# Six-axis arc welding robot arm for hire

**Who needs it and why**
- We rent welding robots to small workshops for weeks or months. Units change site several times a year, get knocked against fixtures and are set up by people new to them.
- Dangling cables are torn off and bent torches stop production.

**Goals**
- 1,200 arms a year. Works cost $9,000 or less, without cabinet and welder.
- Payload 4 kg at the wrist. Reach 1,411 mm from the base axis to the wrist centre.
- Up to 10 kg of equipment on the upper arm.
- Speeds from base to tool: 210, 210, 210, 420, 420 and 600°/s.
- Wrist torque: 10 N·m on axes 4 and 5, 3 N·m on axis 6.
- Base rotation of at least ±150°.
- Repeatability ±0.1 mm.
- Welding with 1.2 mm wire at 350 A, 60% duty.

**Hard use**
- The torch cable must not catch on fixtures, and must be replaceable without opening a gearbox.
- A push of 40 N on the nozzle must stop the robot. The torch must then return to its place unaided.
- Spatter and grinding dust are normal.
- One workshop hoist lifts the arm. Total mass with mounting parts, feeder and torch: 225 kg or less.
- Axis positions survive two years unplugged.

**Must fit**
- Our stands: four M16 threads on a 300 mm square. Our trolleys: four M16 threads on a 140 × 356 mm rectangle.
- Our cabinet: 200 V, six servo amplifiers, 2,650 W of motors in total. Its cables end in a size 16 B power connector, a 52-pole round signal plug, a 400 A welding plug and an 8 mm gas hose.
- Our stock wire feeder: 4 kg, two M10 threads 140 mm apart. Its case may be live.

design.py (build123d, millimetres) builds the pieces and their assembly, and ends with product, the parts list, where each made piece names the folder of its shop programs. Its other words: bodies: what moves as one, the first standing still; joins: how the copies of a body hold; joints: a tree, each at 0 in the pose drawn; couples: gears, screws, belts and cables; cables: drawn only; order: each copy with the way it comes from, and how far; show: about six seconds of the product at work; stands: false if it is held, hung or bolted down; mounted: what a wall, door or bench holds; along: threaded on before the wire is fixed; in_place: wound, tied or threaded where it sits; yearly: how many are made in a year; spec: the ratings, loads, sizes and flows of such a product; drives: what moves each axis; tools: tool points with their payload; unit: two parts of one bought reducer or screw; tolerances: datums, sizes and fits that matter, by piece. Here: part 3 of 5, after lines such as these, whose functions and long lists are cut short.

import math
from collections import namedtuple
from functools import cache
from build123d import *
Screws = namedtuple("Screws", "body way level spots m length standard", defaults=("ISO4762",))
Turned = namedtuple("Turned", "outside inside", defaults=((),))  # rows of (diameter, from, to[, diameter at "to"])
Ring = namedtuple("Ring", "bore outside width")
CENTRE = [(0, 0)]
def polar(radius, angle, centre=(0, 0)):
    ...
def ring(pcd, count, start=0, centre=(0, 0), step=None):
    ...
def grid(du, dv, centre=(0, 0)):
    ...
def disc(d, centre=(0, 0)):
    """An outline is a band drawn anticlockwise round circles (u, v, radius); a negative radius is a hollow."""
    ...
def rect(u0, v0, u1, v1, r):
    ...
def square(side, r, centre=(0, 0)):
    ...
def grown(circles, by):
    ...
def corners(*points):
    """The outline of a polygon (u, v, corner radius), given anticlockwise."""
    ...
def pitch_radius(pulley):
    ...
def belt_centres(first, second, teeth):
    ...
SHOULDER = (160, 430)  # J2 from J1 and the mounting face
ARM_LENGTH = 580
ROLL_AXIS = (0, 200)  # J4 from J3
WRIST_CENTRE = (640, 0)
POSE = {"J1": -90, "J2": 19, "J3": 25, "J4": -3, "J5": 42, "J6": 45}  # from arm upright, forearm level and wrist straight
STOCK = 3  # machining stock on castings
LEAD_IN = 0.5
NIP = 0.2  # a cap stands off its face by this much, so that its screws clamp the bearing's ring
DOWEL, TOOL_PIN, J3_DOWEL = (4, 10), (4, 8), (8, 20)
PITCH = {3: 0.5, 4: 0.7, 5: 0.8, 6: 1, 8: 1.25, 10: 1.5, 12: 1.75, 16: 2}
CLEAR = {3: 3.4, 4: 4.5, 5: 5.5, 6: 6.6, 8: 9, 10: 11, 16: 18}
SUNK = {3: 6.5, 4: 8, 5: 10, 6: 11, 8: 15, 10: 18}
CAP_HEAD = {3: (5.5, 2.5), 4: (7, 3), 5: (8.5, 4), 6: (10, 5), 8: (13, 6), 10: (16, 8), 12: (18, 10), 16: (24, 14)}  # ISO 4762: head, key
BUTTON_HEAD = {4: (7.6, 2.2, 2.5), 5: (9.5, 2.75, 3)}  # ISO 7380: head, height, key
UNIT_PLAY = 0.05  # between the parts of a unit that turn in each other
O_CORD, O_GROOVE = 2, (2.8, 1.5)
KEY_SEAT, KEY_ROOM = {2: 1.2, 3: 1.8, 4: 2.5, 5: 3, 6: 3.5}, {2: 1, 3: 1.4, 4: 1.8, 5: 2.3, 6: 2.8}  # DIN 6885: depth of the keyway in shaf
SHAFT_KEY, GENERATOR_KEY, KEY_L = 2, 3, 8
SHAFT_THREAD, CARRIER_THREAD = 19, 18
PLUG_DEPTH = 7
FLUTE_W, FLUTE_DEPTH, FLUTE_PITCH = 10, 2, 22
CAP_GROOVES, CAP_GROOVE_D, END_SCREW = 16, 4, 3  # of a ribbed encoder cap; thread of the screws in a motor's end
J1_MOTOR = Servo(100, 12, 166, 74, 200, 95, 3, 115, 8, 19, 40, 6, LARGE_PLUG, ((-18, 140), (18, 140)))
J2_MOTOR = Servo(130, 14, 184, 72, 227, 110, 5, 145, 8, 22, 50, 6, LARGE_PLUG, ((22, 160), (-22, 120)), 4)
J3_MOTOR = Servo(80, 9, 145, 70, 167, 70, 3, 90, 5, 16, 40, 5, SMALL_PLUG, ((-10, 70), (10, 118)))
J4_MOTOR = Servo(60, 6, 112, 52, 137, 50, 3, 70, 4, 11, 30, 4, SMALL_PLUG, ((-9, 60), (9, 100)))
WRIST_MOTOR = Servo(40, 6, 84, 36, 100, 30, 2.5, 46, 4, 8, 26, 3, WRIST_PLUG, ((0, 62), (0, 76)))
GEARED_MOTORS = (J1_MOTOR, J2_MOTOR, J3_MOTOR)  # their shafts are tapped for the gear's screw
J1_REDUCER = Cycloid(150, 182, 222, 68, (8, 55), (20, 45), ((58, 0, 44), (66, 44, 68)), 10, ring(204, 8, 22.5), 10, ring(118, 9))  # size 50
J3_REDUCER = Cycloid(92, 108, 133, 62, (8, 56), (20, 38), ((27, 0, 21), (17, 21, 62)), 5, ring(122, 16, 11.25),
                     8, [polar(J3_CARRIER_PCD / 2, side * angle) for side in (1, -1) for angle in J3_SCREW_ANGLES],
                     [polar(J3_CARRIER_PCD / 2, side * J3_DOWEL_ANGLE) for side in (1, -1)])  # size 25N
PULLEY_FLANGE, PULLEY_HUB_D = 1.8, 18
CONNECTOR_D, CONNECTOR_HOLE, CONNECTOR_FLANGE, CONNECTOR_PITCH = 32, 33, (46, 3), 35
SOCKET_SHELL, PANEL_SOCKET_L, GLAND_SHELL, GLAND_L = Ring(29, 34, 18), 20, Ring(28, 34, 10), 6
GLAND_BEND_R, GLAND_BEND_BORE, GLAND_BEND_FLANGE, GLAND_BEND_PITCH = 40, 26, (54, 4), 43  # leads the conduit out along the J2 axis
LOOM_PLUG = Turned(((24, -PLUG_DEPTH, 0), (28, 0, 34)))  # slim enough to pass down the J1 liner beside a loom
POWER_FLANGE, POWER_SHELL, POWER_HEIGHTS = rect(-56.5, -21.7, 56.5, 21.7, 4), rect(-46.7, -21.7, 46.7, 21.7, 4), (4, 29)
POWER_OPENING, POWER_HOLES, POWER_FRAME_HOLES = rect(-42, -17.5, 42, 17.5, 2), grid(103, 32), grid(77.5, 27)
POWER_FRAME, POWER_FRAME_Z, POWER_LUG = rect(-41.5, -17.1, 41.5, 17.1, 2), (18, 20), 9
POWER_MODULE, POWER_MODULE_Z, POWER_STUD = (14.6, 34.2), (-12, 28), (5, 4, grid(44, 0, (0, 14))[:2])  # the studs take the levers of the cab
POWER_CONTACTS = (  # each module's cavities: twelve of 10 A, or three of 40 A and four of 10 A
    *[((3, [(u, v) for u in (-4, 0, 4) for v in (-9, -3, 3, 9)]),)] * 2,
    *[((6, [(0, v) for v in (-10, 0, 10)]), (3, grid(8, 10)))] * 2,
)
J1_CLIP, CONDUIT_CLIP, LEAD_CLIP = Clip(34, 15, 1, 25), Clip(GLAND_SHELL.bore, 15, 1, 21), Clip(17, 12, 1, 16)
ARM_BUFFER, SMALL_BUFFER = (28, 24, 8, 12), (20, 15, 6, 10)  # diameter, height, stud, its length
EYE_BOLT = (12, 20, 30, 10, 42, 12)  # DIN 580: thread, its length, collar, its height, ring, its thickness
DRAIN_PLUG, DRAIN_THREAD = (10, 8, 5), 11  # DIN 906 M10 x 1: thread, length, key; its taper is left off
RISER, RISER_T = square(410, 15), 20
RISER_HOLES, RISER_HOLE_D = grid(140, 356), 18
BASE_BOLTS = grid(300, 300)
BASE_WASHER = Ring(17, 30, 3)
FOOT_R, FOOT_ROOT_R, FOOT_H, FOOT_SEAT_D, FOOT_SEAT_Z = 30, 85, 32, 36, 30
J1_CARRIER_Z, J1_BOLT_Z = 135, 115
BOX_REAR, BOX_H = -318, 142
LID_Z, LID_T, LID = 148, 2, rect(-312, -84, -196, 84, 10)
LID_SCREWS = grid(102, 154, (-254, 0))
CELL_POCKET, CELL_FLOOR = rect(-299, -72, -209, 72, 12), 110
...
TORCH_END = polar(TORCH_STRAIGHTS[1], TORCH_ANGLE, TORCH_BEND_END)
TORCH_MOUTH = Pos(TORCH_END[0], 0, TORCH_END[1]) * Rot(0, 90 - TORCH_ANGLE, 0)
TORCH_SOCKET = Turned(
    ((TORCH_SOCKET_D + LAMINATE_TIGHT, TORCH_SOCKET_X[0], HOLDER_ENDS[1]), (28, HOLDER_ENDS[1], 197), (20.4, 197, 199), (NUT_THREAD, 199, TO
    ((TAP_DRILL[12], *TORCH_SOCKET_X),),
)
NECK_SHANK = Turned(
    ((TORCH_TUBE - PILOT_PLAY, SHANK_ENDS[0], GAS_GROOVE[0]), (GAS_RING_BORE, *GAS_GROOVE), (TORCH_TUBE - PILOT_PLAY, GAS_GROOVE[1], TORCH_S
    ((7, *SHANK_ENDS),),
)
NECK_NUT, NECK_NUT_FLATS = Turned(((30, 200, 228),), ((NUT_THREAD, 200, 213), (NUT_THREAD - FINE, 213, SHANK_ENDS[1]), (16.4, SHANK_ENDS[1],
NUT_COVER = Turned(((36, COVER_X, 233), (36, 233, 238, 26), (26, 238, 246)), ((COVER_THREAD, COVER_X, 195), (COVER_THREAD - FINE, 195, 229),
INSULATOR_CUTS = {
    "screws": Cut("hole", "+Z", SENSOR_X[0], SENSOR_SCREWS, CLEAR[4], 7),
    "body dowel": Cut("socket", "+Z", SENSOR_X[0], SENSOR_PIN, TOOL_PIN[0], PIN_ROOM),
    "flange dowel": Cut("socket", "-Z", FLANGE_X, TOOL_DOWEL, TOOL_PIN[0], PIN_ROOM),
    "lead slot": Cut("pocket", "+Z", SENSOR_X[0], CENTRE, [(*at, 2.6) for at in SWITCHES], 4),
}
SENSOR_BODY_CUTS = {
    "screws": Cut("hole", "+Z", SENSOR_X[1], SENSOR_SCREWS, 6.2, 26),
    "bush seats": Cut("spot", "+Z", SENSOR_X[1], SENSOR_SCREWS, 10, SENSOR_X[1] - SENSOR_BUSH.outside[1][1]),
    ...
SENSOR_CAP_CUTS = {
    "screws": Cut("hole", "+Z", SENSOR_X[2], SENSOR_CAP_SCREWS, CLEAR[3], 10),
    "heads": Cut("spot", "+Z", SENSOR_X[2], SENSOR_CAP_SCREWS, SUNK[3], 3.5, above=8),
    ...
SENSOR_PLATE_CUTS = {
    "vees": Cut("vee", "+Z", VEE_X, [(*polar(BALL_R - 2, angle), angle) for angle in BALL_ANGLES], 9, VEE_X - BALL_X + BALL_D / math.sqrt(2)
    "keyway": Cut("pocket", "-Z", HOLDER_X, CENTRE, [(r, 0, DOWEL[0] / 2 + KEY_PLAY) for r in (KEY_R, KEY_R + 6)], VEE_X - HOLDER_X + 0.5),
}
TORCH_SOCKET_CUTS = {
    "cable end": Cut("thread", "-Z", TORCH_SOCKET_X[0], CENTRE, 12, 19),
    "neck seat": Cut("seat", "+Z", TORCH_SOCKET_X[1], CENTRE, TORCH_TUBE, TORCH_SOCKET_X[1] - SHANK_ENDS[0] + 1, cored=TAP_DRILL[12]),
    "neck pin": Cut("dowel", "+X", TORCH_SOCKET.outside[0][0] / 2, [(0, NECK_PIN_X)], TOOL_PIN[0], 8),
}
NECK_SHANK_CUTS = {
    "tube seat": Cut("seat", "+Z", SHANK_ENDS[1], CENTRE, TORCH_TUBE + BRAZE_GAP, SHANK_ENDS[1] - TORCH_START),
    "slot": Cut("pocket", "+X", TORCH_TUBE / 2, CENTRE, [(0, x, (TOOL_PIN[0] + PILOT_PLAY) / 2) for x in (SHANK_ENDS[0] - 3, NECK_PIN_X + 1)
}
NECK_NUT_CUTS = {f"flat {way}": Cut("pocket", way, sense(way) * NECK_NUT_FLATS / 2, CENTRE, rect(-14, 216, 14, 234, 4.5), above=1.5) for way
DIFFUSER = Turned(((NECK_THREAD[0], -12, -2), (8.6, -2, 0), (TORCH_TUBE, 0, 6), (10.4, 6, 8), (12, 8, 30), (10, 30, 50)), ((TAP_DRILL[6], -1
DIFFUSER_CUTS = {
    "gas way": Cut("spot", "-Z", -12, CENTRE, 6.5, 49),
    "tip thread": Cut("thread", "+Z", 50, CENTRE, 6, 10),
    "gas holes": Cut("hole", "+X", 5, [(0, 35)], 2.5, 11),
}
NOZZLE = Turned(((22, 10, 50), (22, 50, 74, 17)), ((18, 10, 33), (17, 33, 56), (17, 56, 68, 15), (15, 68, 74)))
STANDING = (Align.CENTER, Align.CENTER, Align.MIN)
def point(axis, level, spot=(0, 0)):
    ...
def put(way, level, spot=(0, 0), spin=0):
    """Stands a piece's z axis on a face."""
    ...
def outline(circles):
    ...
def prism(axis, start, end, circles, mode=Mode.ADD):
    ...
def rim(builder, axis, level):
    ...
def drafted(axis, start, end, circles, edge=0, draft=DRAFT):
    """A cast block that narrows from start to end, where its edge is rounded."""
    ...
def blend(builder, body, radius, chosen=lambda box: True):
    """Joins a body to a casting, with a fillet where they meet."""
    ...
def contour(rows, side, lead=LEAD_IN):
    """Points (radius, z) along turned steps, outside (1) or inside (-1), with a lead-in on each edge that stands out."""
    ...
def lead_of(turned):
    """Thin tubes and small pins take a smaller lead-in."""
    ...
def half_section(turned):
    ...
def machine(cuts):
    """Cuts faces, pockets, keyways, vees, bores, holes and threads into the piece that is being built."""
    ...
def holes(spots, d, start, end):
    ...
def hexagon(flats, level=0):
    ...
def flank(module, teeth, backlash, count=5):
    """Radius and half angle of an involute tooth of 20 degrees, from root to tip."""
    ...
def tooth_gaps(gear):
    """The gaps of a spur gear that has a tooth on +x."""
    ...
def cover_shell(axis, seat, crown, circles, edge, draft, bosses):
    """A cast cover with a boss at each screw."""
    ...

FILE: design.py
@cache
def forearm_body():
    with BuildPart() as scoop:
        prism("X", ROOT_X - STOCK, ROOT_WEB_X[0], disc(ROOT_D))
        prism("X", *ROOT_WEB_X, ROOT_WEB)
        add(drafted("Z", -ROOT_D, MOTOR_BOX_Z + 1, SCOOP_TRIM, SCOOP_COVE, 0), mode=Mode.SUBTRACT)
        fillet(scoop.edges(Select.NEW).filter_by(lambda edge: edge.bounding_box().max.Z < 1), SCOOP_EDGE)
    with BuildPart() as relief:
        prism("X", ROOT_X, WRIST_CENTRE[0], CABLE_RELIEF)
        prism("Z", MOTOR_BOX_Z - 1, MOTOR_BOX_Z + FOREARM_EDGE, rect(ROOT_X, BEAM_Y + CABLE_RELIEF[-1][2], WRIST_CENTRE[0], ROOT_D, 5))
        add(drafted("Z", ROOT_D, MOTOR_BOX_Z, FOREARM_PLAN, FOREARM_EDGE, 0), mode=Mode.SUBTRACT)
    with BuildPart() as body:
        add(drafted("Y", FOREARM_RIM_Y - STOCK, MOTOR_BOX_Y + 5, FOREARM, draft=1))
        prism("Z", -200, 200, FOREARM_PLAN, Mode.INTERSECT)
        fillet(body.edges().filter_by(lambda edge: edge.bounding_box().min.Y > BEAM_Y - 1), FOREARM_EDGE)
        add(relief.part, mode=Mode.SUBTRACT)
        add(scoop.part)
        add(drafted("X", ROOT_WEB_X[1] + 20, ROOT_SEAT_X + 2, disc(SCOOP_D + 3), draft=1), mode=Mode.SUBTRACT)
        add(drafted("Y", BEAM_Y, J5_COLLAR_Y + STOCK, BEAM_STEP, 1, 5))
        add(drafted("Y", BEAM_Y - 4, J5_COLLAR_Y + STOCK, disc(J5_COLLAR_D, WRIST_CENTRE)))
    return body.part


@cache
def forearm_casting():
    with BuildPart() as belt_room:
        add(drafted("Y", FOREARM_RIM_Y - STOCK, BEAM_Y - FOREARM_WALL, grown(FOREARM, -FOREARM_WALL), 3))
        add(drafted("Y", BEAM_Y, WRIST_MOTOR_Y - STOCK, BULKHEAD), mode=Mode.SUBTRACT)
        add(drafted("Y", BEAM_Y, TIP_FLOOR_Y, disc(TIP_D - 2, WRIST_CENTRE)), mode=Mode.SUBTRACT)
        add(drafted("Y", BEAM_Y, TIP_FLOOR_Y + 3, disc(18, J5_BUFFER_AT), 3), mode=Mode.SUBTRACT)
        for at in FOREARM_COVER_SCREWS:
            add(drafted("Y", BEAM_Y, FOREARM_RIM_Y - STOCK - 1, disc(COVER_BOSS_D + 1, at)), mode=Mode.SUBTRACT)
    with BuildPart() as casting:
        add(forearm_body())
        add(belt_room.part, mode=Mode.SUBTRACT)
        add(drafted("Y", *MOTOR_ROOM_Y, MOTOR_ROOM, 4, 0.3), mode=Mode.SUBTRACT)
        for du, dv in (J5_MOTOR_AT, J6_MOTOR_AT):
            prism("Y", FOREARM_RIM_Y, MOTOR_ROOM_Y[0] + 1, [(u + du, v + dv, r) for u, v, r in MOTOR_WINDOW], Mode.SUBTRACT)
        prism("Y", 0, MOTOR_BOX_Y + 1, disc(MOTOR_BOX_HOLE_D, MOTOR_BOX_HOLE), Mode.SUBTRACT)
        prism("Z", ROOT_BORE / 2, MOTOR_BOX_Z + 14, WIRE_WINDOW, Mode.SUBTRACT)
        prism("X", ROOT_X - STOCK, ROOT_SEAT_X + 3, disc(ROOT_BORE - 2 * STOCK), Mode.SUBTRACT)
    return casting.part


def make_forearm():
    with BuildPart() as forearm:
        add(forearm_casting())
        machine(FOREARM_CUTS)
    return forearm.part


@cache
def forearm_cover_casting():
    return cover_shell("Y", FOREARM_RIM_Y, FOREARM_COVER_Y, FOREARM, 8, 12, FOREARM_COVER_SCREWS)


def make_forearm_cover():
    with BuildPart() as cover:
        add(forearm_cover_casting())
        machine(FOREARM_COVER_CUTS)
    return cover.part


@cache
def wrist_housing_casting():
    with BuildPart() as casting:
        add(drafted("X", WRIST_X[1] + STOCK, WRIST_X[0], disc(WRIST_D), 2, 1))
        blend(casting, drafted("Y", WRIST_CHEEK_Y[0] - STOCK, WRIST_CHEEK_Y[1], WRIST_CHEEK, 3), 3)
        add(drafted("Y", WRIST_CHEEK_Y[1] - 1, WRIST_BULGE_Y, WRIST_BULGE, 4, 3))
    return casting.part


def make_wrist_housing():
    with BuildPart() as housing:
        add(wrist_housing_casting())
        machine(WRIST_CUTS)
    return housing.part


# ---------------------------------------------------------------- sheet and plate


def slot(at, length, width, angle=0):
    return [(*end, width / 2) for end in ring(length, 2, angle, at)]


def round_holes(spots, d):
    return [disc(d, at) for at in spots]


def connector_screws(spots):
    return [at for centre in spots for at in grid(CONNECTOR_PITCH, CONNECTOR_PITCH, centre)]


Flat = namedtuple("Flat", "outline thickness openings threads", defaults=((),))
RISER_FLAT = Flat(RISER, RISER_T, round_holes(RISER_HOLES, RISER_HOLE_D), ((16, BASE_BOLTS),))
POWER_CUT_OUT = [(PANEL_POWER[0] + u, PANEL_POWER[1] + v, r) for u, v, r in POWER_OPENING]
PANEL_FLAT = Flat(PANEL, PANEL_T, round_holes(PANEL_SCREWS, CLEAR[5]) + round_holes(PANEL_SOCKETS, CONNECTOR_HOLE) + [POWER_CUT_OUT],
                  ((4, connector_screws(PANEL_SOCKETS) + POWER_SCREWS), (12, [PANEL_GAS])))
LID_FLAT = Flat(LID, LID_T, round_holes(LID_SCREWS, CLEAR[4]))
# The gland's hole opens to the edge, so that the finished harness is laid in from the side.
GLAND_SLOT = [(DUCT_GLAND[0] + side * 10, v, 2) for side in (-1, 1) for v in (DUCT[0][1] - DUCT[0][2] + 2, DUCT_GLAND[1] - 16)[::-side]]
DUCT_FLAT = Flat([DUCT[0], *GLAND_SLOT[:2], (*DUCT_GLAND, -CONNECTOR_HOLE / 2), *GLAND_SLOT[2:], *DUCT[1:]], DUCT_LID_T, round_holes(DUCT_SCREWS, CLEAR[5]),
                 ((4, DUCT_GLAND_SCREWS), (5, [LEAD_CLIP_AT])))
J3_RING_FLAT = Flat(disc(J3_RING.outside), J3_RING.width, [disc(J3_RING.bore)] + round_holes(J3_REDUCER.carrier_holes, J3_RING_HOLE))
ARM_COVER_FLAT = Flat(ARM_COVER, ARM_COVER_T, round_holes(ARM_COVER_SCREWS, CLEAR[5]))
NUT_PLATE_FLAT = Flat(disc(J4_NUT_PLATE.outside), J4_NUT_PLATE.width, [disc(J4_NUT_PLATE.bore)], ((4, ring(J4_MOTOR.pcd, 4, 45)),))
WRIST_PLATE_FLAT = Flat(WRIST_PLATE, WRIST_PLATE_T, [disc(WRIST_MOTOR.pilot + 0.5)] + [slot(at, WRIST_PLATE_SLOT, CLEAR[4]) for at in WRIST_PLATE_SLOTS], ((4, ring(WRIST_MOTOR.pcd, 4, 45)),))


def plate(blank):
    with BuildPart() as sheet:
        prism("Z", 0, blank.thickness, blank.outline)
        extrude([outline(opening) for opening in blank.openings], blank.thickness, dir=(0, 0, 1), mode=Mode.SUBTRACT)
        for m, spots in blank.threads:
            holes(spots, m, 0, blank.thickness)
    return sheet.part


def make_riser_plate():
    return plate(RISER_FLAT)


def make_connector_plate():
    return plate(PANEL_FLAT)


def make_battery_lid():
    return plate(LID_FLAT)


def make_turret_cover():
    return plate(DUCT_FLAT)


def make_lower_arm_cover():
    return plate(ARM_COVER_FLAT)


def make_j3_pressure_ring():
    return plate(J3_RING_FLAT)


def make_j4_motor_plate():
    return plate(NUT_PLATE_FLAT)


def make_wrist_motor_plate():
    return plate(WRIST_PLATE_FLAT)


def make_battery_strap():
    side, top = BATTERY[0] / 2 + STRAP_T, STRAP_H + STRAP_T / 2
    with BuildPart() as strap:
        with BuildLine(Plane.XZ) as middle:
            FilletPolyline((-STRAP_L / 2, STRAP_T / 2), (-side, STRAP_T / 2), (-side, top), (side, top), (side, STRAP_T / 2), (STRAP_L / 2, STRAP_T / 2), radius=1.5 * STRAP_T)
        with BuildSketch(Plane.YZ.offset(-STRAP_L / 2)):
            Rectangle(STRAP_W, STRAP_T, align=(Align.CENTER, Align.MIN))
        sweep(path=middle.line)
        holes(ring(STRAP_PITCH, 2), CLEAR[4], 0, STRAP_T)
    return strap.part


BRACKET_Y = MOTOR_Y + BRACKET_T
BRACKET_LEG = [(-BRACKET_FOOT[0], BRACKET_FOOT[1], 8), (*BRACKET_FOOT, 8), (BRACKET_X[1], BRACKET_KNEE, 20), (BRACKET_X[0], BRACKET_KNEE, 10)]


def make_feeder_bracket():
    with BuildPart() as bracket:
        with BuildSketch(Plane.YZ.offset(BRACKET_X[0])):
            under = BRACKET_TOP - BRACKET_T
            Polygon((MOTOR_Y, 0), (BRACKET_Y, 0), (BRACKET_Y, under), (BRACKET_REACH, under), (BRACKET_REACH, BRACKET_TOP), (MOTOR_Y, BRACKET_TOP), align=None)
            fillet(vertices().sort_by_distance((MOTOR_Y, BRACKET_TOP))[0], BRACKET_R + BRACKET_T)
            fillet(vertices().sort_by_distance((BRACKET_Y, under))[0], BRACKET_R)
        extrude(amount=BRACKET_X[1] - BRACKET_X[0])
        prism("Y", MOTOR_Y, BRACKET_REACH, corners(*BRACKET_LEG[:3], (BRACKET_X[1], 2 * BRACKET_TOP, 5), (BRACKET_X[0], 2 * BRACKET_TOP, 5), BRACKET_LEG[3]), Mode.INTERSECT)
        prism("Z", 0, BRACKET_TOP, rect(BRACKET_X[0], -BRACKET_REACH, BRACKET_X[1], BRACKET_REACH, BRACKET_CORNER), Mode.INTERSECT)
        for at in BRACKET_SCREWS:
            prism("Y", MOTOR_Y, BRACKET_Y, disc(CLEAR[8], at), Mode.SUBTRACT)
        for at in FEEDER_BOLTS:
            prism("Z", BRACKET_TOP - BRACKET_T, BRACKET_TOP, slot(at, FEEDER_SLOT, CLEAR[10]), Mode.SUBTRACT)
    return bracket.part


def harness_bracket_outline(foot):
    """The upright and its arm, across X, from this height upward."""
    (near, far), (under, top) = HARNESS_FOOT_Y, HARNESS_ARM_Z
    return corners(*((*at, HARNESS_CORNER) for at in ((near, foot), (far, foot), (far, top), (HARNESS_ARM_Y, top), (HARNESS_ARM_Y, under), (near, under))))


def make_harness_bracket():
    heel, top = (HARNESS_BRACKET_X, HARNESS_SEAT_Z), HARNESS_ARM_Z[1]
    throat = (heel[0] + HARNESS_BRACKET_T, heel[1] + HARNESS_BRACKET_T)
    with BuildPart() as bracket:
        with BuildSketch(Plane.XZ):
            Polygon(heel, (HARNESS_FOOT_X, heel[1]), (HARNESS_FOOT_X, throat[1]), throat, (throat[0], top), (heel[0], top), align=None)
            fillet(vertices().sort_by_distance(heel)[0], HARNESS_BRACKET_R + HARNESS_BRACKET_T)
            fillet(vertices().sort_by_distance(throat)[0], HARNESS_BRACKET_R)
        extrude(amount=-HARNESS_FOOT_Y[1])
        prism("X", 0, HARNESS_FOOT_X, harness_bracket_outline(0), Mode.INTERSECT)
        fillet(rim(bracket, "X", HARNESS_FOOT_X).filter_by(Axis.Z), HARNESS_CORNER)
        holes(HARNESS_SCREWS, CLEAR[5], heel[1], throat[1])
        prism("X", heel[0], throat[0], disc(5, TURRET_CLIP_AT), Mode.SUBTRACT)
    return bracket.part


def make_battery_board():
    with BuildPart() as board:
        Box(*BOARD, BOARD_T, align=STANDING)
        holes(BOARD_HOLES, BOARD_HOLE_D, 0, BOARD_T)
    return board.part


# ---------------------------------------------------------------- milled and turned pieces


def make_j4_bearing_cap():
    with BuildPart() as cap:
        prism("Z", 0, CAP_T, CAP)
        chamfer(rim(cap, "Z", CAP_T), CAP_CHAMFER)
        chamfer(rim(cap, "Z", 0), SEAM)
        prism("Z", -CAP_SPIGOT.width, 0, disc(CAP_SPIGOT.outside))
        chamfer(rim(cap, "Z", -CAP_SPIGOT.width), LEAD_IN)
        machine(CAP_CUTS)
    return cap.part


def lathed(turned, cuts=None):
    with BuildPart() as piece:
        revolve(half_section(turned), Axis.Z)
        machine(cuts or {})
    return piece.part


def keyway(bore, key, start, end):
    """In a hub, to DIN 6885, on +x."""
    with Locations((0, 0, start)):
        Box(bore / 2 + KEY_ROOM[key], key, end - start, align=(Align.MIN, Align.CENTER, Align.MIN), mode=Mode.SUBTRACT)


def key_top(shaft, key):
    return shaft / 2 - KEY_SEAT[key] + key


def make_j1_cable_tube():
    return lathed(J1_TUBE)


def make_j1_liner():
    return lathed(J1_LINER)


def make_j1_pinion():
    with BuildPart() as pinion:
        revolve(half_section(J1_PINION), Axis.Z)
        extrude(tooth_gaps(J1_PINION_TEETH), J1_PINION_TEETH.end, dir=(0, 0, 1), mode=Mode.SUBTRACT)
        keyway(J1_MOTOR.shaft, J1_MOTOR.key, *J1_PINION.inside[0][1:])
        machine(J1_PINION_CUTS)
    return pinion.part


def make_j3_stop():
    return lathed(J3_STOP)


def make_j4_lock_nut():
    return lathed(J4_NUT, J4_NUT_CUTS)


def make_j4_shaft():
    return lathed(J4_SHAFT, J4_SHAFT_CUTS)


def make_j4_inner_spacer():
    return lathed(J4_INNER_SPACER)


def make_j4_outer_spacer():
    return lathed(J4_OUTER_SPACER)


def make_j4_guide_tube():
    return lathed(J4_TUBE, J4_TUBE_CUTS)


def make_j4_liner():
    return lathed(J4_LINER, J4_LINER_CUTS)


def make_j6_input_shaft():
    return lathed(J6_INPUT_SHAFT, J6_INPUT_CUTS)


def make_j6_pinion_shaft():
    with BuildPart() as shaft:
        revolve(half_section(J6_PINION_SHAFT), Axis.Z)
        extrude(tooth_gaps(J6_PINION), J6_PINION.end - J6_PINION.start, dir=(0, 0, 1), mode=Mode.SUBTRACT)
        machine(J6_PINION_CUTS)
    return shaft.part


def make_j6_spindle():
    with BuildPart() as spindle:
        revolve(half_section(J6_SPINDLE), Axis.Z)
        machine(J6_SPINDLE_CUTS)
        extrude(tooth_gaps(J6_WHEEL), J6_WHEEL.end - J6_WHEEL.start, dir=(0, 0, 1), mode=Mode.SUBTRACT)
    return spindle.part


def make_j6_cable_sleeve():
    return lathed(J6_SLEEVE)


def make_j6_bearing_case():
    return lathed(J6_CASE, J6_CASE_CUTS)


def make_j6_eccentric():
    return lathed(J6_ECCENTRIC, J6_ECCENTRIC_CUTS)


def make_j6_retainer():
    return lathed(J6_RETAINER, J6_RETAINER_CUTS)


def make_tool_flange():
    return lathed(TOOL_FLANGE, TOOL_FLANGE_CUTS)


def make_insulator():
    return lathed(INSULATOR, INSULATOR_CUTS)


def make_sensor_body():
    return lathed(SENSOR_BODY, SENSOR_BODY_CUTS)


def make_sensor_cap():
    return lathed(SENSOR_CAP, SENSOR_CAP_CUTS)


def make_sensor_spring():
    return make_plain_ring(Ring(SPRING_D - 2 * SPRING_WIRE, SPRING_D, SPRING_FITTED))


def make_sensor_plate():
    return lathed(SENSOR_PLATE, SENSOR_PLATE_CUTS)


def make_torch_holder():
    return lathed(TORCH_HOLDER)


def make_torch_socket():
    return lathed(TORCH_SOCKET, TORCH_SOCKET_CUTS)


def make_neck_shank():
    return lathed(NECK_SHANK, NECK_SHANK_CUTS)


def make_neck_nut():
    return lathed(NECK_NUT, NECK_NUT_CUTS)


def make_nut_cover():
    return lathed(NUT_COVER)

def make_sensor_boot():
    with BuildPart() as boot:
        revolve(half_section(Turned(BOOT.outside)), Axis.Z)
        for _, _, end, d in BOOT.outside[:3]:
            with Locations((0, 0, end - BOOT_BEAD + NIP)):
                Torus(d / 2 + BOOT_BEAD_H - BOOT_BEAD, BOOT_BEAD)
        with BuildSketch(Plane.XZ):
            Polygon((0, BOOT.inside[0][1]), *contour(BOOT.inside, -1, lead_of(BOOT)), (0, BOOT.inside[-1][2]), align=None)
        revolve(axis=Axis.Z, mode=Mode.SUBTRACT)
    return boot.part


def swan_neck(d, wall, start=0, short=0):
    with BuildPart() as tube:
        with BuildLine(Plane.XZ) as path:
            Line((start, 0), (TORCH_STRAIGHTS[0], 0))
            CenterArc((TORCH_STRAIGHTS[0], TORCH_BEND_R), TORCH_BEND_R, -90, TORCH_ANGLE)
            Line(TORCH_BEND_END, polar(-short, TORCH_ANGLE, TORCH_END))
        with BuildSketch(Plane.YZ.offset(start)):
            Circle(d / 2)
            Circle(d / 2 - wall, mode=Mode.SUBTRACT)
        sweep(path=path.line)
    return tube.part


def make_torch_neck():
    with BuildPart() as neck:
        add(swan_neck(TORCH_TUBE, TORCH_WALL))
        with Locations(TORCH_MOUTH):
            Cylinder(NECK_THREAD[0] / 2, 2 * NECK_THREAD[1], mode=Mode.SUBTRACT)
    return neck.part


def make_neck_jacket():
    return swan_neck(*NECK_JACKET)


def make_gas_diffuser():
    return lathed(DIFFUSER, DIFFUSER_CUTS)


def make_gas_nozzle():
    return lathed(NOZZLE)


# ---------------------------------------------------------------- bought parts


@cache
def make_screw(m, length, standard="ISO4762"):
    with BuildPart() as screw:
        with Locations((0, 0, -length)):
            Cylinder(m / 2, length, align=STANDING)
        chamfer(rim(screw, "Z", -length), PITCH[m] / 2)
        if standard == "ISO4026":
            height, key = 0, m / 2
        else:
            head, height, key = BUTTON_HEAD[m] if standard == "ISO7380" else (CAP_HEAD[m][0], m, CAP_HEAD[m][1])
            Cylinder(head / 2, height, align=STANDING)
            fillet(rim(screw, "Z", height), 0.85 * height) if standard == "ISO7380" else chamfer(rim(screw, "Z", height), m / 10)
        extrude(hexagon(key, height), (height or m) / 2, dir=(0, 0, -1), mode=Mode.SUBTRACT)
    return screw.part


@cache
def make_plain_ring(size):
    with BuildPart() as washer:
        Cylinder(size.outside / 2, size.width, align=STANDING)
        holes(CENTRE, size.bore, 0, size.width)
    return washer.part


@cache
def make_dowel(size=DOWEL):
    return lathed(Turned(((size[0], 0, size[1]),)))


@cache
def make_shaft_key():
    with BuildPart() as key:
        prism("Z", 0, SHAFT_KEY, slot((0, 0), KEY_L - SHAFT_KEY, SHAFT_KEY))
    return key.part


@cache
def make_drain_plug():
    d, length, key = DRAIN_PLUG
    with BuildPart() as plug:
        revolve(half_section(Turned(((d, -length, 0),))), Axis.Z)
        extrude(hexagon(key), length / 2, dir=(0, 0, -1), mode=Mode.SUBTRACT)
    return plug.part


@cache
def make_ball():
    with BuildPart() as ball:
        Sphere(BALL_D / 2)
    return ball.part


@cache
def make_outer_ring(bearing):
    """Ring with the balls and shields, which stand back from its faces."""
    deep, (b, d, w) = bearing.outside - bearing.bore, bearing
    return lathed(Turned(((d, 0, w),), ((d - 0.33 * deep, 0, 0.4), (b + 0.33 * deep + 2 * UNIT_PLAY, 0.4, w - 0.4), (d - 0.33 * deep, w - 0.4, w))))


@cache
def make_inner_ring(bearing):
    return lathed(Turned(((bearing.bore + 0.33 * (bearing.outside - bearing.bore), 0, bearing.width),), ((bearing.bore, 0, bearing.width),)))


def make_lip_seal(seal):
    """DIN 3760 A, open toward +z."""
    section = [(0.93, 0), (1, 0.1), (1, 0.9), (0.93, 1), (0.72, 1), (0.72, 0.28), (0.36, 0.28), (0.36, 0.95), (0.2, 0.95), (0, 0.72), (0.2, 0.28), (0.2, 0)]
    with BuildPart() as lip_seal:
        with BuildSketch(Plane.XZ):
            Polygon(*[((seal.bore + a * (seal.outside - seal.bore)) / 2, b * seal.width) for a, b in section], align=None)
        revolve(axis=Axis.Z)
    return lip_seal.part


def make_o_ring(bore):
    with BuildPart() as o_ring:
        Torus((bore + O_CORD) / 2, O_CORD / 2)
    return o_ring.part


def face_ring_bore(unit):
    """The O-ring lies between the greased bore and the carrier's screws."""
    return round(2 * math.hypot(*unit.carrier_holes[0])) - 2 * unit.carrier_screw - O_CORD


def pilot_ring(unit):
    """Bore of the O-ring on a reducer's pilot, and its height."""
    return unit.body - 2 * O_GROOVE[1], unit.flange_z[1] + 5


def waisted(unit, play):
    """A reducer's carrier, which is held in the case between its two main bearings."""
    low, high = unit.flange_z[0] + play, unit.flange_z[1] - play
    return (unit.carrier + 2 * play, unit.case_z[0] if play else 0, low), (unit.carrier - 8 + 2 * play, low, high), (unit.carrier + 2 * play, high, unit.case_z[1] if play else unit.length)


def make_reducer_carrier(unit):
    with BuildPart() as carrier:
        revolve(half_section(Turned(waisted(unit, 0), unit.bore)), Axis.Z)
        holes(unit.carrier_holes, unit.carrier_screw, 0, CARRIER_THREAD)
        if unit.pins:
            holes(unit.pins, J3_DOWEL[0], 0, J3_DOWEL[1] / 2)
        with BuildSketch():
            Circle((face_ring_bore(unit) + O_CORD + O_GROOVE[0]) / 2)
            Circle((face_ring_bore(unit) + O_CORD - O_GROOVE[0]) / 2, mode=Mode.SUBTRACT)
        extrude(amount=O_GROOVE[1], mode=Mode.SUBTRACT)
    return carrier.part


def make_reducer_case(unit, hole):
    (start, end), (low, high), (floor, middle) = unit.case_z, unit.flange_z, pilot_ring(unit)
    a, b = middle - O_GROOVE[0] / 2, middle + O_GROOVE[0] / 2
    with BuildPart() as case:
        revolve(half_section(Turned(((unit.body, start, low), (unit.flange, low, high), (unit.body, high, a), (floor, a, b), (unit.body, b, end)), waisted(unit, UNIT_PLAY))), Axis.Z)
        holes(unit.case_holes, hole, low, high)
    return case.part


def make_centre_gear():
    with BuildPart() as gear:
        revolve(half_section(CENTRE_GEAR), Axis.Z)
        extrude(tooth_gaps(J1_WHEEL), J1_WHEEL.end - J1_WHEEL.start, dir=(0, 0, 1), mode=Mode.SUBTRACT)
    return gear.part


def make_input_gear(turned, motor):
    """Sold with the reducer; its teeth are left off"""
    start, floor = turned.outside[0][1], motor.reach - (MOTOR_Y - CARRIER_Y)
    with BuildPart() as gear:
        revolve(half_section(Turned(turned.outside, ((motor.shaft, start, floor), (CLEAR[motor.key], floor, turned.outside[-1][2])))), Axis.Z)
        keyway(motor.shaft, motor.key, start, floor)
    return gear.part


def rotor_rows(motor, play):
    """Shaft, magnets, brake disc and encoder disc."""
    marks = [motor.flange + 8, 0.58 * motor.body, 0.72 * motor.body, 0.78 * motor.body, motor.body + 2, motor.body + 5]
    rows = [(motor.shaft + 2 * play, -motor.pilot_h if play else -motor.reach, marks[0] - play)]
    for k, share in enumerate((0.45, 0.55, 0.35)):
        rows += [(share * motor.frame + 12 * play, marks[2 * k] - play, marks[2 * k + 1] + play)]
        rows += [(motor.shaft + 2 * play, marks[2 * k + 1] + play, after - play) for after in marks[2 * k + 2 : 2 * k + 3]]
    return rows


@cache
def make_stator(motor):
    relief = CAP_HEAD[motor.screw][0] / 2 + motor.frame / 70
    with BuildPart() as stator:
        prism("Z", 0, motor.body, square(motor.frame, motor.frame / 14))
        for u, v in ring(motor.pcd, 4, 45):
            prism("Z", motor.flange, motor.body, square(2 * relief + 20, relief, (u + math.copysign(10, u), v + math.copysign(10, v))), Mode.SUBTRACT)
        for level in (motor.flange, 0.62 * motor.body):  # seams of the end shield and the brake
            with BuildSketch(Plane.XY.offset(level)):
                Rectangle(motor.frame + 2, motor.frame + 2)
                Rectangle(motor.frame - 1.2, motor.frame - 1.2, mode=Mode.SUBTRACT)
            extrude(amount=0.8, mode=Mode.SUBTRACT)
        for k in range(motor.flutes):  # ribs of the frame
            with Locations(*[(side * motor.frame / 2, (k - (motor.flutes - 1) / 2) * FLUTE_PITCH, motor.flange) for side in (-1, 1)]):
                Box(2 * FLUTE_DEPTH, FLUTE_W, 0.62 * motor.body - motor.flange, align=STANDING, mode=Mode.SUBTRACT)
        if motor is J4_MOTOR:  # its encoder cap is square, and notched for its screws
            add(drafted("Z", motor.body, motor.length, square(motor.cap, 14), 2))
            level, ends = motor.length - 8, grid(motor.cap - 16, motor.cap - 16)
            holes(grid(motor.cap - 12, motor.cap - 12), 13, level, motor.length)
        else:
            level, ends = motor.body + (motor.length - motor.body) / 4, grid(0.5 * motor.frame, 0.5 * motor.frame) if motor.flutes else []
            add(drafted("Z", motor.body, level, square(0.72 * motor.frame, motor.frame / 5), 1, 8))
            add(drafted("Z", motor.body, motor.length, disc(motor.cap), 3))  # encoder cap
        if motor.flutes:
            holes(ring(motor.cap - 1, CAP_GROOVES, 180 / CAP_GROOVES), CAP_GROOVE_D, level + 2, motor.length - 8)
        for at in ends:
            prism("Z", level, level + END_SCREW, disc(CAP_HEAD[END_SCREW][0], at))
            extrude(Pos(at) * hexagon(CAP_HEAD[END_SCREW][1], level + END_SCREW), END_SCREW / 2, dir=(0, 0, -1), mode=Mode.SUBTRACT)
        prism("Z", -motor.pilot_h, 0, disc(motor.pilot))
        holes(ring(motor.pcd, 4, 45), CLEAR[motor.screw], 0, motor.flange)
        for at in motor.sockets:
            top = motor.frame / 2 + motor.plug.socket
            prism("Y", motor.frame / 2 - 1, top, square(motor.plug.d + 2, 2, at))
            prism("Y", top - PLUG_DEPTH, top, disc(motor.plug.pin, at), Mode.SUBTRACT)
        with BuildSketch(Plane.XZ):
            rows = rotor_rows(motor, UNIT_PLAY)
            Polygon((0, rows[0][1]), *contour(rows, 1, 0), (0, rows[-1][2]), align=None)
        revolve(axis=Axis.Z, mode=Mode.SUBTRACT)
    return stator.part


@cache
def make_rotor(motor):
    with BuildPart() as rotor:
        revolve(half_section(Turned(rotor_rows(motor, 0))), Axis.Z)
        prism("X", 0, key_top(motor.shaft, motor.key), [(0, z, motor.key / 2) for z in (motor.key - motor.reach, -2 * motor.key)])
        if motor in GEARED_MOTORS:
            holes(CENTRE, motor.key, -motor.reach, SHAFT_THREAD - motor.reach)
    return rotor.part


@cache
def make_plug(plug):
    with BuildPart() as angled:
        add(drafted("Z", 0, plug.height, disc(plug.d), plug.d / 8))
        prism("Z", -PLUG_DEPTH, 0, disc(plug.pin))
        add(drafted("X", -0.55 * plug.d, plug.neck, disc(0.8 * plug.d, (0, plug.height / 2)), 1, 3))
    return angled.part


@cache
def flanged(length, shell):
    """A round shell with a square flange; its back lies below z = 0."""
    with BuildPart() as body:
        prism("Z", 0, CONNECTOR_FLANGE[1], square(CONNECTOR_FLANGE[0], 5))
        prism("Z", -length, 0, disc(CONNECTOR_D))
        prism("Z", 0, shell.width, disc(shell.outside))
        holes(CENTRE, shell.bore, CONNECTOR_FLANGE[1], shell.width)
        holes(connector_screws(CENTRE), CLEAR[4], 0, CONNECTOR_FLANGE[1])
    return body.part


@cache
def make_panel_socket():
    """Takes the cabinet's cable in front and a loom's plug behind."""
    with BuildPart() as socket:
        add(flanged(PANEL_SOCKET_L, SOCKET_SHELL))
        with Locations((0, SOCKET_SHELL.bore / 2, 0)):
            Box(3, 2, SOCKET_SHELL.width, align=STANDING)  # key
        holes(CENTRE, LOOM_PLUG.outside[0][0], -PANEL_SOCKET_L, PLUG_DEPTH - PANEL_SOCKET_L)
    return socket.part


def make_power_socket():
    stud, reach, spots = POWER_STUD
    side = POWER_SHELL[2][1] + POWER_SHELL[2][2] + reach
    with BuildPart() as housing:
        for circles, height in zip((POWER_FLANGE, POWER_SHELL), POWER_HEIGHTS):
            prism("Z", 0, height, circles)
        for at in spots:
            prism("Y", -side, side, disc(stud, at))
        prism("Z", 0, POWER_HEIGHTS[1], POWER_OPENING, Mode.SUBTRACT)
        for at in POWER_FRAME_HOLES:
            prism("Z", 0, POWER_FRAME_Z[0], square(POWER_LUG, 2, at))
        holes(POWER_FRAME_HOLES, 3, 0, POWER_FRAME_Z[0])
        holes(POWER_HOLES, CLEAR[4], 0, POWER_HEIGHTS[0])
    return housing.part


def make_power_plug():
    (width, length), (back, front) = POWER_MODULE, POWER_MODULE_Z
    with BuildPart() as insert:
        prism("Z", *POWER_FRAME_Z, POWER_FRAME)
        holes(POWER_FRAME_HOLES, CLEAR[3], *POWER_FRAME_Z)
        for k, cavities in enumerate(POWER_CONTACTS):
            middle = (k - 1.5) * width
            with Locations((middle, 0, back)):
                Box(width - NIP, length, front - back, align=STANDING)
            for d, spots in cavities:
                holes([(middle + u, v) for u, v in spots], d, front - PLUG_DEPTH, front)
    return insert.part


def make_conduit_elbow():
    """Stands on its flange and opens toward +x."""
    (side, thickness), radius = GLAND_BEND_FLANGE, GLAND_BEND_R
    with BuildPart() as bend:
        with BuildSketch(Plane.XY.offset(thickness)):
            Circle(CONNECTOR_D / 2)
            Circle(GLAND_BEND_BORE / 2, mode=Mode.SUBTRACT)
        revolve(axis=Axis((radius, 0, thickness), (0, 1, 0)), revolution_arc=90)
        with Locations(put("+X", radius, (0, thickness + radius))):
            add(make_plain_ring(GLAND_SHELL))
        prism("Z", 0, thickness, square(side, 5))
        prism("Z", -GLAND_L, 0, disc(CONNECTOR_D))
        holes(CENTRE, GLAND_BEND_BORE, -GLAND_L, thickness)
        holes(grid(GLAND_BEND_PITCH, GLAND_BEND_PITCH), CLEAR[4], 0, thickness)
    return bend.part


def make_wrist_grommet():
    with BuildPart() as grommet:
        prism("Z", *GROMMET_Z, WIRE_WINDOW)
        holes(GROMMET_HOLES, WRIST_LEAD, *GROMMET_Z)
    return grommet.part


def pulley_screw_z(pulley):
    return -(pulley.belting.face / 2 + pulley.belting.rim + pulley.hub / 2) if pulley.hub else 0


def make_pulley(pulley):
    """The teeth are centred on z = 0; the set screw lies on +x."""
    belting, (mouth, floor, depth) = pulley.belting, pulley.belting.groove
    r, half = pitch_radius(pulley) - belting.land, belting.face / 2
    with BuildPart() as wheel:
        with BuildSketch():
            Circle(r)
            with PolarLocations(r, pulley.teeth):
                Polygon((0.3, mouth / 2), (-depth, floor / 2), (-depth, -floor / 2), (0.3, -mouth / 2), align=None, mode=Mode.SUBTRACT)
        extrude(amount=half, both=True)
        with Locations((0, 0, half), (0, 0, -half - belting.rim)):
            Cylinder(r + PULLEY_FLANGE, belting.rim, align=STANDING)
        if pulley.hub:
            prism("Z", -half - belting.rim - pulley.hub, -half - belting.rim, disc(PULLEY_HUB_D))
        Hole(pulley.bore / 2)
        keyway(pulley.bore, pulley.key, -half - belting.rim - pulley.hub, half + belting.rim)
        prism("X", 0, r + 5, disc(pulley.screw, (0, pulley_screw_z(pulley))), Mode.SUBTRACT)
    return wheel.part


def belt_run(first, second, teeth):
    """Pitch radii, centre distance, and the angle at which the belt leaves the first pulley."""
    r1, r2, span = pitch_radius(first), pitch_radius(second), belt_centres(first, second, teeth)
    return r1, r2, span, math.acos((r1 - r2) / span)


def make_belt(first, second, teeth):
    """Round the first pulley at the origin and the second on +x."""
    belting, (r1, r2, span, leave) = first.belting, belt_run(first, second, teeth)
    run = span * math.sin(leave)

    def on_belt(s, height):
        for centre, r, angle, wrap in (((span, 0), r2, leave, 2 * leave), ((0, 0), r1, -leave, math.inf)):
            if s < run + r * wrap:
                turned = math.degrees(angle - max(s - run, 0) / r)
                return polar(min(s - run, 0), turned - 90, polar(r + height, turned, centre))
            s -= run + r * wrap

    tooth = [(-u, depth) for u, depth in belting.tooth[::-1]] + list(belting.tooth)
    inside = Wire.make_polygon([on_belt((k + 0.5) * belting.pitch + u, -belting.land - depth) for k in range(teeth) for u, depth in tooth])
    with BuildPart() as belt:
        extrude(Pos(0, 0, -belting.width / 2) * Face(outline(grown([(0, 0, r1), (span, 0, r2)], belting.back)).outer_wire(), [inside]), belting.width, dir=(0, 0, 1), clean=False)
    return belt.part


def make_bevel(which):
    """Straight bevel pinion (0) or wheel (1), apex at the origin, a tooth on +x; the flanks are faceted"""
    teeth, (hub, end, screw_z, screw) = BEVEL_TEETH[which], BEVEL_HUBS[which]
    r, h = BEVEL_MODULE * teeth / 2, BEVEL_MODULE * BEVEL_TEETH[1 - which] / 2
    cone, toe = math.atan2(r, h), 1 - BEVEL_FACE / math.hypot(r, h)
    heel = lambda out: Vector(r + out * math.cos(cone), h - out * math.sin(cone))
    tip, back = heel(BEVEL_MODULE), heel(-1.5 * BEVEL_MODULE)
    unrolled = teeth / math.cos(cone)
    side = [polar(radius, 180 / unrolled - half) for radius, half in flank(BEVEL_MODULE, unrolled, BEVEL_THINNED)]
    side += [(side[-1][0] + 0.5, side[-1][1] + 0.3)]
    section = [Vector((at := heel(u - r / math.cos(cone))).X, v, at.Y) for u, v in side + [(u, -v) for u, v in side[::-1]]]
    gap = Solid.make_loft([Wire.make_polygon([p * scale for p in section]) for scale in (toe - 0.1, 1.02)], ruled=True)
    with BuildPart() as gear:
        with BuildSketch(Plane.XZ):
            Polygon((0, back.Y * toe), back * toe, tip * toe, tip, back, (hub / 2, back.Y + max(hub / 2 - back.X, 0)),
                    (hub / 2, end - LEAD_IN), (BEVEL_NOSE / 2, end - LEAD_IN), (BEVEL_NOSE / 2, end), (0, end), align=None)
        revolve(axis=Axis.Z)
        holes(CENTRE, BEVEL_BORE, 0, end)
        keyway(BEVEL_BORE, SHAFT_KEY, BEVEL_KEYWAYS[which], end)
        prism("X", 0, hub, disc(screw, (0, screw_z)), Mode.SUBTRACT)
        with PolarLocations(0, teeth, 180 / teeth):
            add(gap, mode=Mode.SUBTRACT)
    return gear.part


def make_j4_circular_spline():
    with BuildPart() as spline:
        revolve(half_section(J4_SPLINE), Axis.Z)
        holes(J4_SPLINE_SCREWS, CLEAR[4], *J4_SPLINE.outside[0][1:])
    return spline.part


def make_j4_flexspline():
    with BuildPart() as cup:
        revolve(half_section(J4_FLEXSPLINE), Axis.Z)
        with Locations((0, 0, J4_FLEXSPLINE.inside[1][1] - J4_SEAL_COLLAR.width)):
            add(make_plain_ring(J4_SEAL_COLLAR))
        holes(J4_OUTPUT_SCREWS, 4, *J4_FLEXSPLINE.inside[1][1:])
    return cup.part


def make_wave_generator(turned):
    d, start, _ = turned.outside[0]
    with BuildPart() as generator:
        revolve(half_section(turned), Axis.Z)
        prism("X", d / 2 - KEY_SEAT[GENERATOR_KEY], key_top(d, GENERATOR_KEY), slot((0, start + GENERATOR_KEY_Z), KEY_L - GENERATOR_KEY, GENERATOR_KEY, 90))
    return generator.part


def make_j5_unit_housing():
    with BuildPart() as housing:
        revolve(half_section(J5_HOUSING), Axis.Z)
        holes(J5_UNIT_SCREWS, CLEAR[3], *J5_HOUSING.outside[1][1:])
    return housing.part


def make_j5_unit_output():
    with BuildPart() as output:
        revolve(half_section(J5_OUTPUT), Axis.Z)
        holes(CHEEK_SCREWS, 3, *J5_OUTPUT_THREADS)
    return output.part


@cache
def make_buffer(size):
    d, height, stud, length = size
    with BuildPart() as buffer:
        add(drafted("Z", 0, height, disc(d), 3))
        prism("Z", -length, 0, disc(stud))
    return buffer.part


def make_eye_bolt():
    thread, length, collar, height, eye, thickness = EYE_BOLT
    with BuildPart() as bolt:
        add(drafted("Z", 0, height, disc(collar), 2, 15))
        with Locations(put("+Y", 0, (0, height / 2 + eye / 2 + 2))):
            Torus(eye / 2, thickness / 2)
        prism("Z", -length, 0, disc(thread))
    return bolt.part


@cache
def make_fitting(turned, hexagon_size):
    with BuildPart() as fitting:
        extrude(hexagon(hexagon_size[0]), hexagon_size[1])
        holes(CENTRE, turned.outside[0][0], 0, hexagon_size[1])
        revolve(half_section(turned), Axis.Z)
    return fitting.part


@cache
def make_standoff():
    flats, height, stud = STANDOFF
    with BuildPart() as standoff:
        extrude(hexagon(flats), height)
        prism("Z", -stud, 0, disc(3))
        holes(CENTRE, 3, height - stud, height)
    return standoff.part


@cache
def make_p_clip(size):
    """The screw stands at the origin, the bundle runs along y."""
    bundle, band, thickness, offset = size
    with BuildPart() as clip:
        prism("Y", -band / 2, band / 2, disc(bundle + 2 * thickness, (-offset, bundle / 2 + thickness)))
        prism("Z", 0, 2 * thickness, rect(-offset, -band / 2, band / 2, band / 2, 2))
        prism("Y", -band, band, disc(bundle, (-offset, bundle / 2 + thickness)), Mode.SUBTRACT)
        holes(CENTRE, CLEAR[5], 0, 2 * thickness)
    return clip.part


def make_earth_terminal():
    bore, barrel, length = EARTH_BARREL
    with BuildPart() as terminal:
        prism("Z", 0, EARTH_RING.width, [(0, 0, EARTH_RING.outside / 2), (EARTH_NECK, 0, bore / 2)])
        holes(CENTRE, EARTH_RING.bore, 0, EARTH_RING.width)
        prism("X", EARTH_NECK, EARTH_NECK + length, disc(barrel, (0, barrel / 2 + 0.1)))
        prism("X", EARTH_NECK, EARTH_NECK + length, disc(bore, (0, barrel / 2 + 0.1)), Mode.SUBTRACT)
    return terminal.part


def make_battery():
    with BuildPart() as pack:
        prism("Y", -BATTERY[1] / 2, BATTERY[1] / 2, rect(-BATTERY[0] / 2, 0, BATTERY[0] / 2, BATTERY[2], 6))
    return pack.part


def make_battery_pad():
    with BuildPart() as pad:
        Box(*BATTERY_PAD, align=STANDING)
    return pad.part


def make_feeder_foot():
    with BuildPart() as foot:
        add(drafted("Z", BRACKET_TOP, FEEDER_Z, FEEDER_FOOT, 3))
        holes(FEEDER_BOLTS, 10, BRACKET_TOP, BRACKET_TOP + FEEDER_THREAD)
        holes(FOOT_SCREWS, SUNK[5], BRACKET_TOP, FOOT_SCREW_Z)
        holes(FOOT_SCREWS, CLEAR[5], FOOT_SCREW_Z, FEEDER_Z)
    return foot.part


def make_wire_feeder():
    (gear_at, gear_d, gear_y), (motor_at, motor_d, motor_x) = FEEDER_GEARBOX, FEEDER_MOTOR
    with BuildPart() as feeder:
        prism("Y", *FEEDER_Y, FEEDER_CASE)
        fillet(rim(feeder, "Y", FEEDER_Y[0]) + rim(feeder, "Y", FEEDER_Y[1]), 6)
        prism("Y", FEEDER_Y[0], FEEDER_Y[0] + 12, grown(FEEDER_CASE, -10), Mode.SUBTRACT)
        for at in FEEDER_ROLLS:
            add(drafted("Y", FEEDER_Y[0] + 12, FEEDER_Y[0] + 1, disc(FEEDER_ROLL_D, at), 2))
        add(drafted("Y", FEEDER_Y[1] - 5, gear_y, disc(gear_d, gear_at), 8))
        add(drafted("X", *motor_x, disc(motor_d, motor_at), 5, 0.3))
        for (d, end), start in ((FEEDER_OUTLET, 0), (FEEDER_INLET, gear_at[0])):
            prism("X", start, end, disc(d, ROLL_AXIS))
        holes(FOOT_SCREWS, 5, FEEDER_Z, FEEDER_Z + FOOT_THREAD)
    return feeder.part


# ---------------------------------------------------------------- frames of the links, and places in them

BASE = Pos(0, 0, RISER_T)
TURRET = BASE * Rot(0, 0, POSE["J1"])
LOWER_ARM = TURRET * Pos(point("Y", 0, SHOULDER)) * Rot(0, POSE["J2"], 0)
ELBOW = LOWER_ARM * Pos(0, 0, ARM_LENGTH) * Rot(0, POSE["J3"], 0)
FORE = ELBOW * Pos(point("X", 0, ROLL_AXIS)) * Rot(POSE["J4"], 0, 0)
WRIST = FORE * Pos(point("Y", 0, WRIST_CENTRE)) * Rot(0, POSE["J5"], 0)
TOOL = WRIST * Rot(POSE["J6"], 0, 0)
FRAMES = {
    "base": BASE, "turret": TURRET, "centre gear": TURRET, "J1 rotor": TURRET, "J2 rotor": TURRET, "lower arm": LOWER_ARM,
    "elbow": ELBOW, "J3 rotor": ELBOW, "J4 input": ELBOW, "J4 rotor": ELBOW, "forearm": FORE, "J5 input": FORE, "J5 rotor": FORE,
    "J6 rotor": FORE, "wrist": WRIST, "J6 input": WRIST, "J6 pinion": WRIST, "tool": TOOL,
}

J1_UNIT = put("+Z", J1_CARRIER_Z)
J1_STATOR = TURRET * put("+Z", J1_MOTOR_Z, J1_MOTOR_AT, -90)
J1_ROTOR = TURRET * put("+Z", J1_MOTOR_Z, J1_MOTOR_AT, 180 / J1_PINION_TEETH.teeth)
J2_CARRIER, J2_CASE = TURRET * put("-Y", CARRIER_Y, SHOULDER), LOWER_ARM * put("-Y", CARRIER_Y)
J3_CARRIER, J3_CASE = ELBOW * put("-Y", CARRIER_Y), LOWER_ARM * put("-Y", CARRIER_Y, ELBOW_AT)
J2_STATOR, J3_STATOR = TURRET * put("+Y", MOTOR_Y, SHOULDER), ELBOW * put("+Y", MOTOR_Y, spin=-90)
J4_STATOR = ELBOW * put("+X", J4_MOTOR_X, J4_MOTOR_AT, 180 + J4_BELT_ANGLE)
J4_BELT = ELBOW * put("+X", J4_BELT_X, ROLL_AXIS, J4_BELT_ANGLE)
J5_BELT, J6_BELT = FORE * put("-Y", J5_BELT_Y, WRIST_CENTRE, J5_BELT_ANGLE), FORE * put("-Y", J6_BELT_Y, WRIST_CENTRE, J6_BELT_ANGLE)
ROLL, SPINDLE, DRUM = FORE * put("+X", 0), TOOL * put("+X", 0), WRIST * put("+X", 0)
SPUR_RATIO, BEVEL_RATIO = -J6_WHEEL.teeth / J6_PINION.teeth, BEVEL_TEETH[1] / BEVEL_TEETH[0]
PINION_TURN = SPUR_RATIO * ((POSE["J6"] - 180) % (360 / J6_WHEEL.teeth))
PINION = WRIST * put("+X", 0, PINION_AT, 180 + PINION_TURN)
BEVEL = WRIST * put("-Y", PINION_AT[0], spin=180 - BEVEL_RATIO * PINION_TURN)
J6_INPUT_Y = J5_SEAT_Y + J5_GENERATOR.outside[0][1]
TORCH_TIP = TOOL * Pos(TORCH_START, 0, 0) * TORCH_MOUTH
FLIP = Rot(180, 0, 0)


def up(z):
    return Pos(0, 0, z)


def in_mesh(belt, first, second, teeth):
    """The two pulleys of a belt, each with a groove on a tooth."""
    r1, r2, span, leave = belt_run(first, second, teeth)
    pitch = first.belting.pitch
    return belt * Rot(0, 0, math.degrees(leave + pitch / 2 / r1)), belt * Pos(span, 0) * Rot(0, 0, math.degrees(leave - (pitch / 2 - span * math.sin(leave)) % pitch / r2))


J4_DRIVEN, J4_DRIVER = in_mesh(J4_BELT, J4_PULLEY, J4_MOTOR_PULLEY, J4_BELT_TEETH)
J5_DRIVEN, J5_DRIVER = in_mesh(J5_BELT, J5_PULLEY, J5_MOTOR_PULLEY, J5_BELT_TEETH)
J6_DRIVEN, J6_DRIVER = BEVEL * up(PINION_AT[0] - J6_BELT_Y), in_mesh(J6_BELT, J6_PULLEY, J6_MOTOR_PULLEY, J6_BELT_TEETH)[1]
J6_INPUT = BEVEL * up(PINION_AT[0] - J6_INPUT_Y) * FLIP
SHAFT_KEYS = [shaft * put("+X", BEVEL_BORE / 2 - KEY_SEAT[SHAFT_KEY], (0, z), 90) for shaft, z in zip((J6_INPUT, J6_INPUT, PINION), (*J6_INPUT_KEYS, J6_PINION_KEY))]


def plugged(stator, motor, spin):
    return [stator * put("+Y", motor.frame / 2 + motor.plug.socket, at, spin) for at in motor.sockets]

LARGE_PLUGS = plugged(J1_STATOR, J1_MOTOR, 90) + plugged(J2_STATOR, J2_MOTOR, 180)
SMALL_PLUGS = plugged(J3_STATOR, J3_MOTOR, 0) + plugged(J4_STATOR, J4_MOTOR, 90)
WRIST_STATORS = [FORE * put("+Y", WRIST_MOTOR_Y, at, 90) for at in (J5_MOTOR_AT, J6_MOTOR_AT)]
WRIST_PLUGS = [place for stator in WRIST_STATORS for place in plugged(stator, WRIST_MOTOR, 180)]
LOOM_PLUG_X = BOX_REAR - PANEL_T + PANEL_SOCKET_L
LOOM_END = LOOM_PLUG_X + LOOM_PLUG.outside[-1][2]
POWER_END = BOX_REAR - PANEL_T - POWER_MODULE_Z[0]
BASE_CLIP, TURRET_CLIP = put("-Z", LOOM_POST_Z, LOOM_POST, 90 - LOOM_ANGLE), put("-X", HARNESS_BRACKET_X, TURRET_CLIP_AT)
J4_GUIDE = ELBOW * put("+X", 0, ROLL_AXIS, J4_LINER_TURN)
DRAINS = [frame * put(cut.way, cut.level, cut.spots[0]) for frame, cut in ((BASE, BASE_CUTS["drain"]), (TURRET, TURRET_CUTS["J2 drain"]), (ELBOW, ELBOW_CUTS["J3 drain"]))]


def on_key(place, bore, key, z, length):
    return place * put("+X", key_top(bore, key) + length, (0, z))


# name: body, place, thread, length
SET_SCREWS = {
    **{
        f"{name} set screw": (body, on_key(place, pulley.bore, pulley.key, pulley_screw_z(pulley), length), pulley.screw, length)
        for name, body, place, pulley, length in (
            ("J4 pulley", "J4 input", J4_DRIVEN, J4_PULLEY, 3), ("J4 motor pulley", "J4 rotor", J4_DRIVER, J4_MOTOR_PULLEY, 10),
            ("J5 pulley", "J5 input", J5_DRIVEN, J5_PULLEY, 3), ("J5 motor pulley", "J5 rotor", J5_DRIVER, J5_MOTOR_PULLEY, 6),
            ("J6 pulley", "J6 input", J6_DRIVEN, J6_PULLEY, 8), ("J6 motor pulley", "J6 rotor", J6_DRIVER, J6_MOTOR_PULLEY, 4),
        )
    },
    "J1 pinion set screw": ("J1 rotor", on_key(J1_ROTOR, J1_MOTOR.shaft, J1_MOTOR.key, J1_SET_SCREW_Z - J1_MOTOR.reach, 5), J1_SET_SCREW, 5),
    "J4 nut set screw": ("forearm", ROLL * put("+X", J4_BEARING.bore / 2 + 6, (0, J4_OUTPUT_X + J4_NUT_SCREW_Z)), 4, 6),
    "Bevel pinion set screw": ("J6 input", on_key(BEVEL, BEVEL_BORE, SHAFT_KEY, BEVEL_HUBS[0][2], 3), BEVEL_HUBS[0][3], 3),
    "Bevel wheel set screw": ("J6 pinion", on_key(PINION, BEVEL_BORE, SHAFT_KEY, BEVEL_HUBS[1][2], 5), BEVEL_HUBS[1][3], 5),
    **{f"{name} buffer set screw": ("lower arm", LOWER_ARM * put("+Y", ARM_BUFFERS[0][0] + ARM_BUFFER[2] / 2 + 12, at), 4, 12) for name, at in zip(("Lower", "Upper", "Rear", "Ledge"), BUFFER_LOCKS)},
}

FASTENERS = {
    "Base bolt": Screws("base", "+Z", FOOT_SEAT_Z + BASE_WASHER.width, BASE_BOLTS, 16, 50),
    "Stop screw": Screws("base", "+Z", J1_STOP_Z, [J1_STOP_AT], 16, 20),
    "Base clip screw": Screws("base", "-Z", LOOM_POST_Z - 2 * J1_CLIP.thickness, [LOOM_POST], 5, 10),
    "Earth screw": Screws("base", "-Z", J1_BOLT_Z - EARTH_RING.width, [EARTH_AT], 5, 10),
    "J1 carrier screw": Screws("base", "-Z", J1_BOLT_Z, J1_REDUCER.carrier_holes, 10, 35),
    "Connector plate screw": Screws("base", "-X", BOX_REAR - PANEL_T, PANEL_SCREWS, 5, 12),
    "Socket screw": Screws("base", "-X", BOX_REAR - PANEL_T - CONNECTOR_FLANGE[1], connector_screws(PANEL_SOCKETS), 4, 8),
    "Power socket screw": Screws("base", "-X", BOX_REAR - PANEL_T - POWER_HEIGHTS[0], POWER_SCREWS, 4, 8),
    "Power plug screw": Screws("base", "-X", BOX_REAR - PANEL_T - POWER_FRAME_Z[1], POWER_FRAME_SCREWS, 3, 12),
    "Lid screw": Screws("base", "+Z", LID_Z + LID_T, LID_SCREWS, 4, 10),
    "Board screw": Screws("base", "+Z", CELL_FLOOR + STANDOFF[1] + BOARD_T, BOARD_SCREWS, 3, 6),
    "Strap screw": Screws("base", "+Z", CELL_FLOOR + STRAP_T, STRAP_SCREWS, 4, 8),
    "J1 case screw": Screws("turret", "-Z", J1_CARRIER_Z + J1_REDUCER.flange_z[0], J1_REDUCER.case_holes, 10, 40),
    "Harness bracket screw": Screws("turret", "+Z", HARNESS_SEAT_Z + HARNESS_BRACKET_T, HARNESS_SCREWS, 5, 12),
    "Turret clip screw": Screws("turret", "-X", HARNESS_BRACKET_X - 2 * J1_CLIP.thickness, [TURRET_CLIP_AT], 5, 8),
    "Lead clip screw": Screws("turret", "+Z", DUCT_Z[1] + DUCT_LID_T + 2 * LEAD_CLIP.thickness, [LEAD_CLIP_AT], 5, 8),
    "J1 motor screw": Screws("turret", "+Z", J1_MOTOR_Z + J1_MOTOR.flange, J1_MOTOR_SCREWS, 8, 25),
    "J1 pinion screw": Screws("J1 rotor", "-Z", J1_MOTOR_Z - J1_MOTOR.reach - PINION_WASHER.width, [J1_MOTOR_AT], 6, 16),
    "Turret cover screw": Screws("turret", "+Z", DUCT_Z[1] + DUCT_LID_T, DUCT_SCREWS, 5, 12),
    "Turret gland screw": Screws("turret", "+Z", DUCT_Z[1] + DUCT_LID_T + GLAND_BEND_FLANGE[1], DUCT_GLAND_SCREWS, 4, 8),
    "Transport screw": Screws("turret", "+Y", SIDE_PAD_Y - 1 + SIDE_SLEEVE.width, SIDE_PAD_SCREWS, 10, 25),
    "J2 carrier screw": Screws("turret", "+Y", J2_BOLT_Y, J2_CARRIER_SCREWS, 10, 25),
    "J2 motor screw": Screws("turret", "+Y", MOTOR_Y + J2_MOTOR.flange, J2_MOTOR_SCREWS, 8, 30),
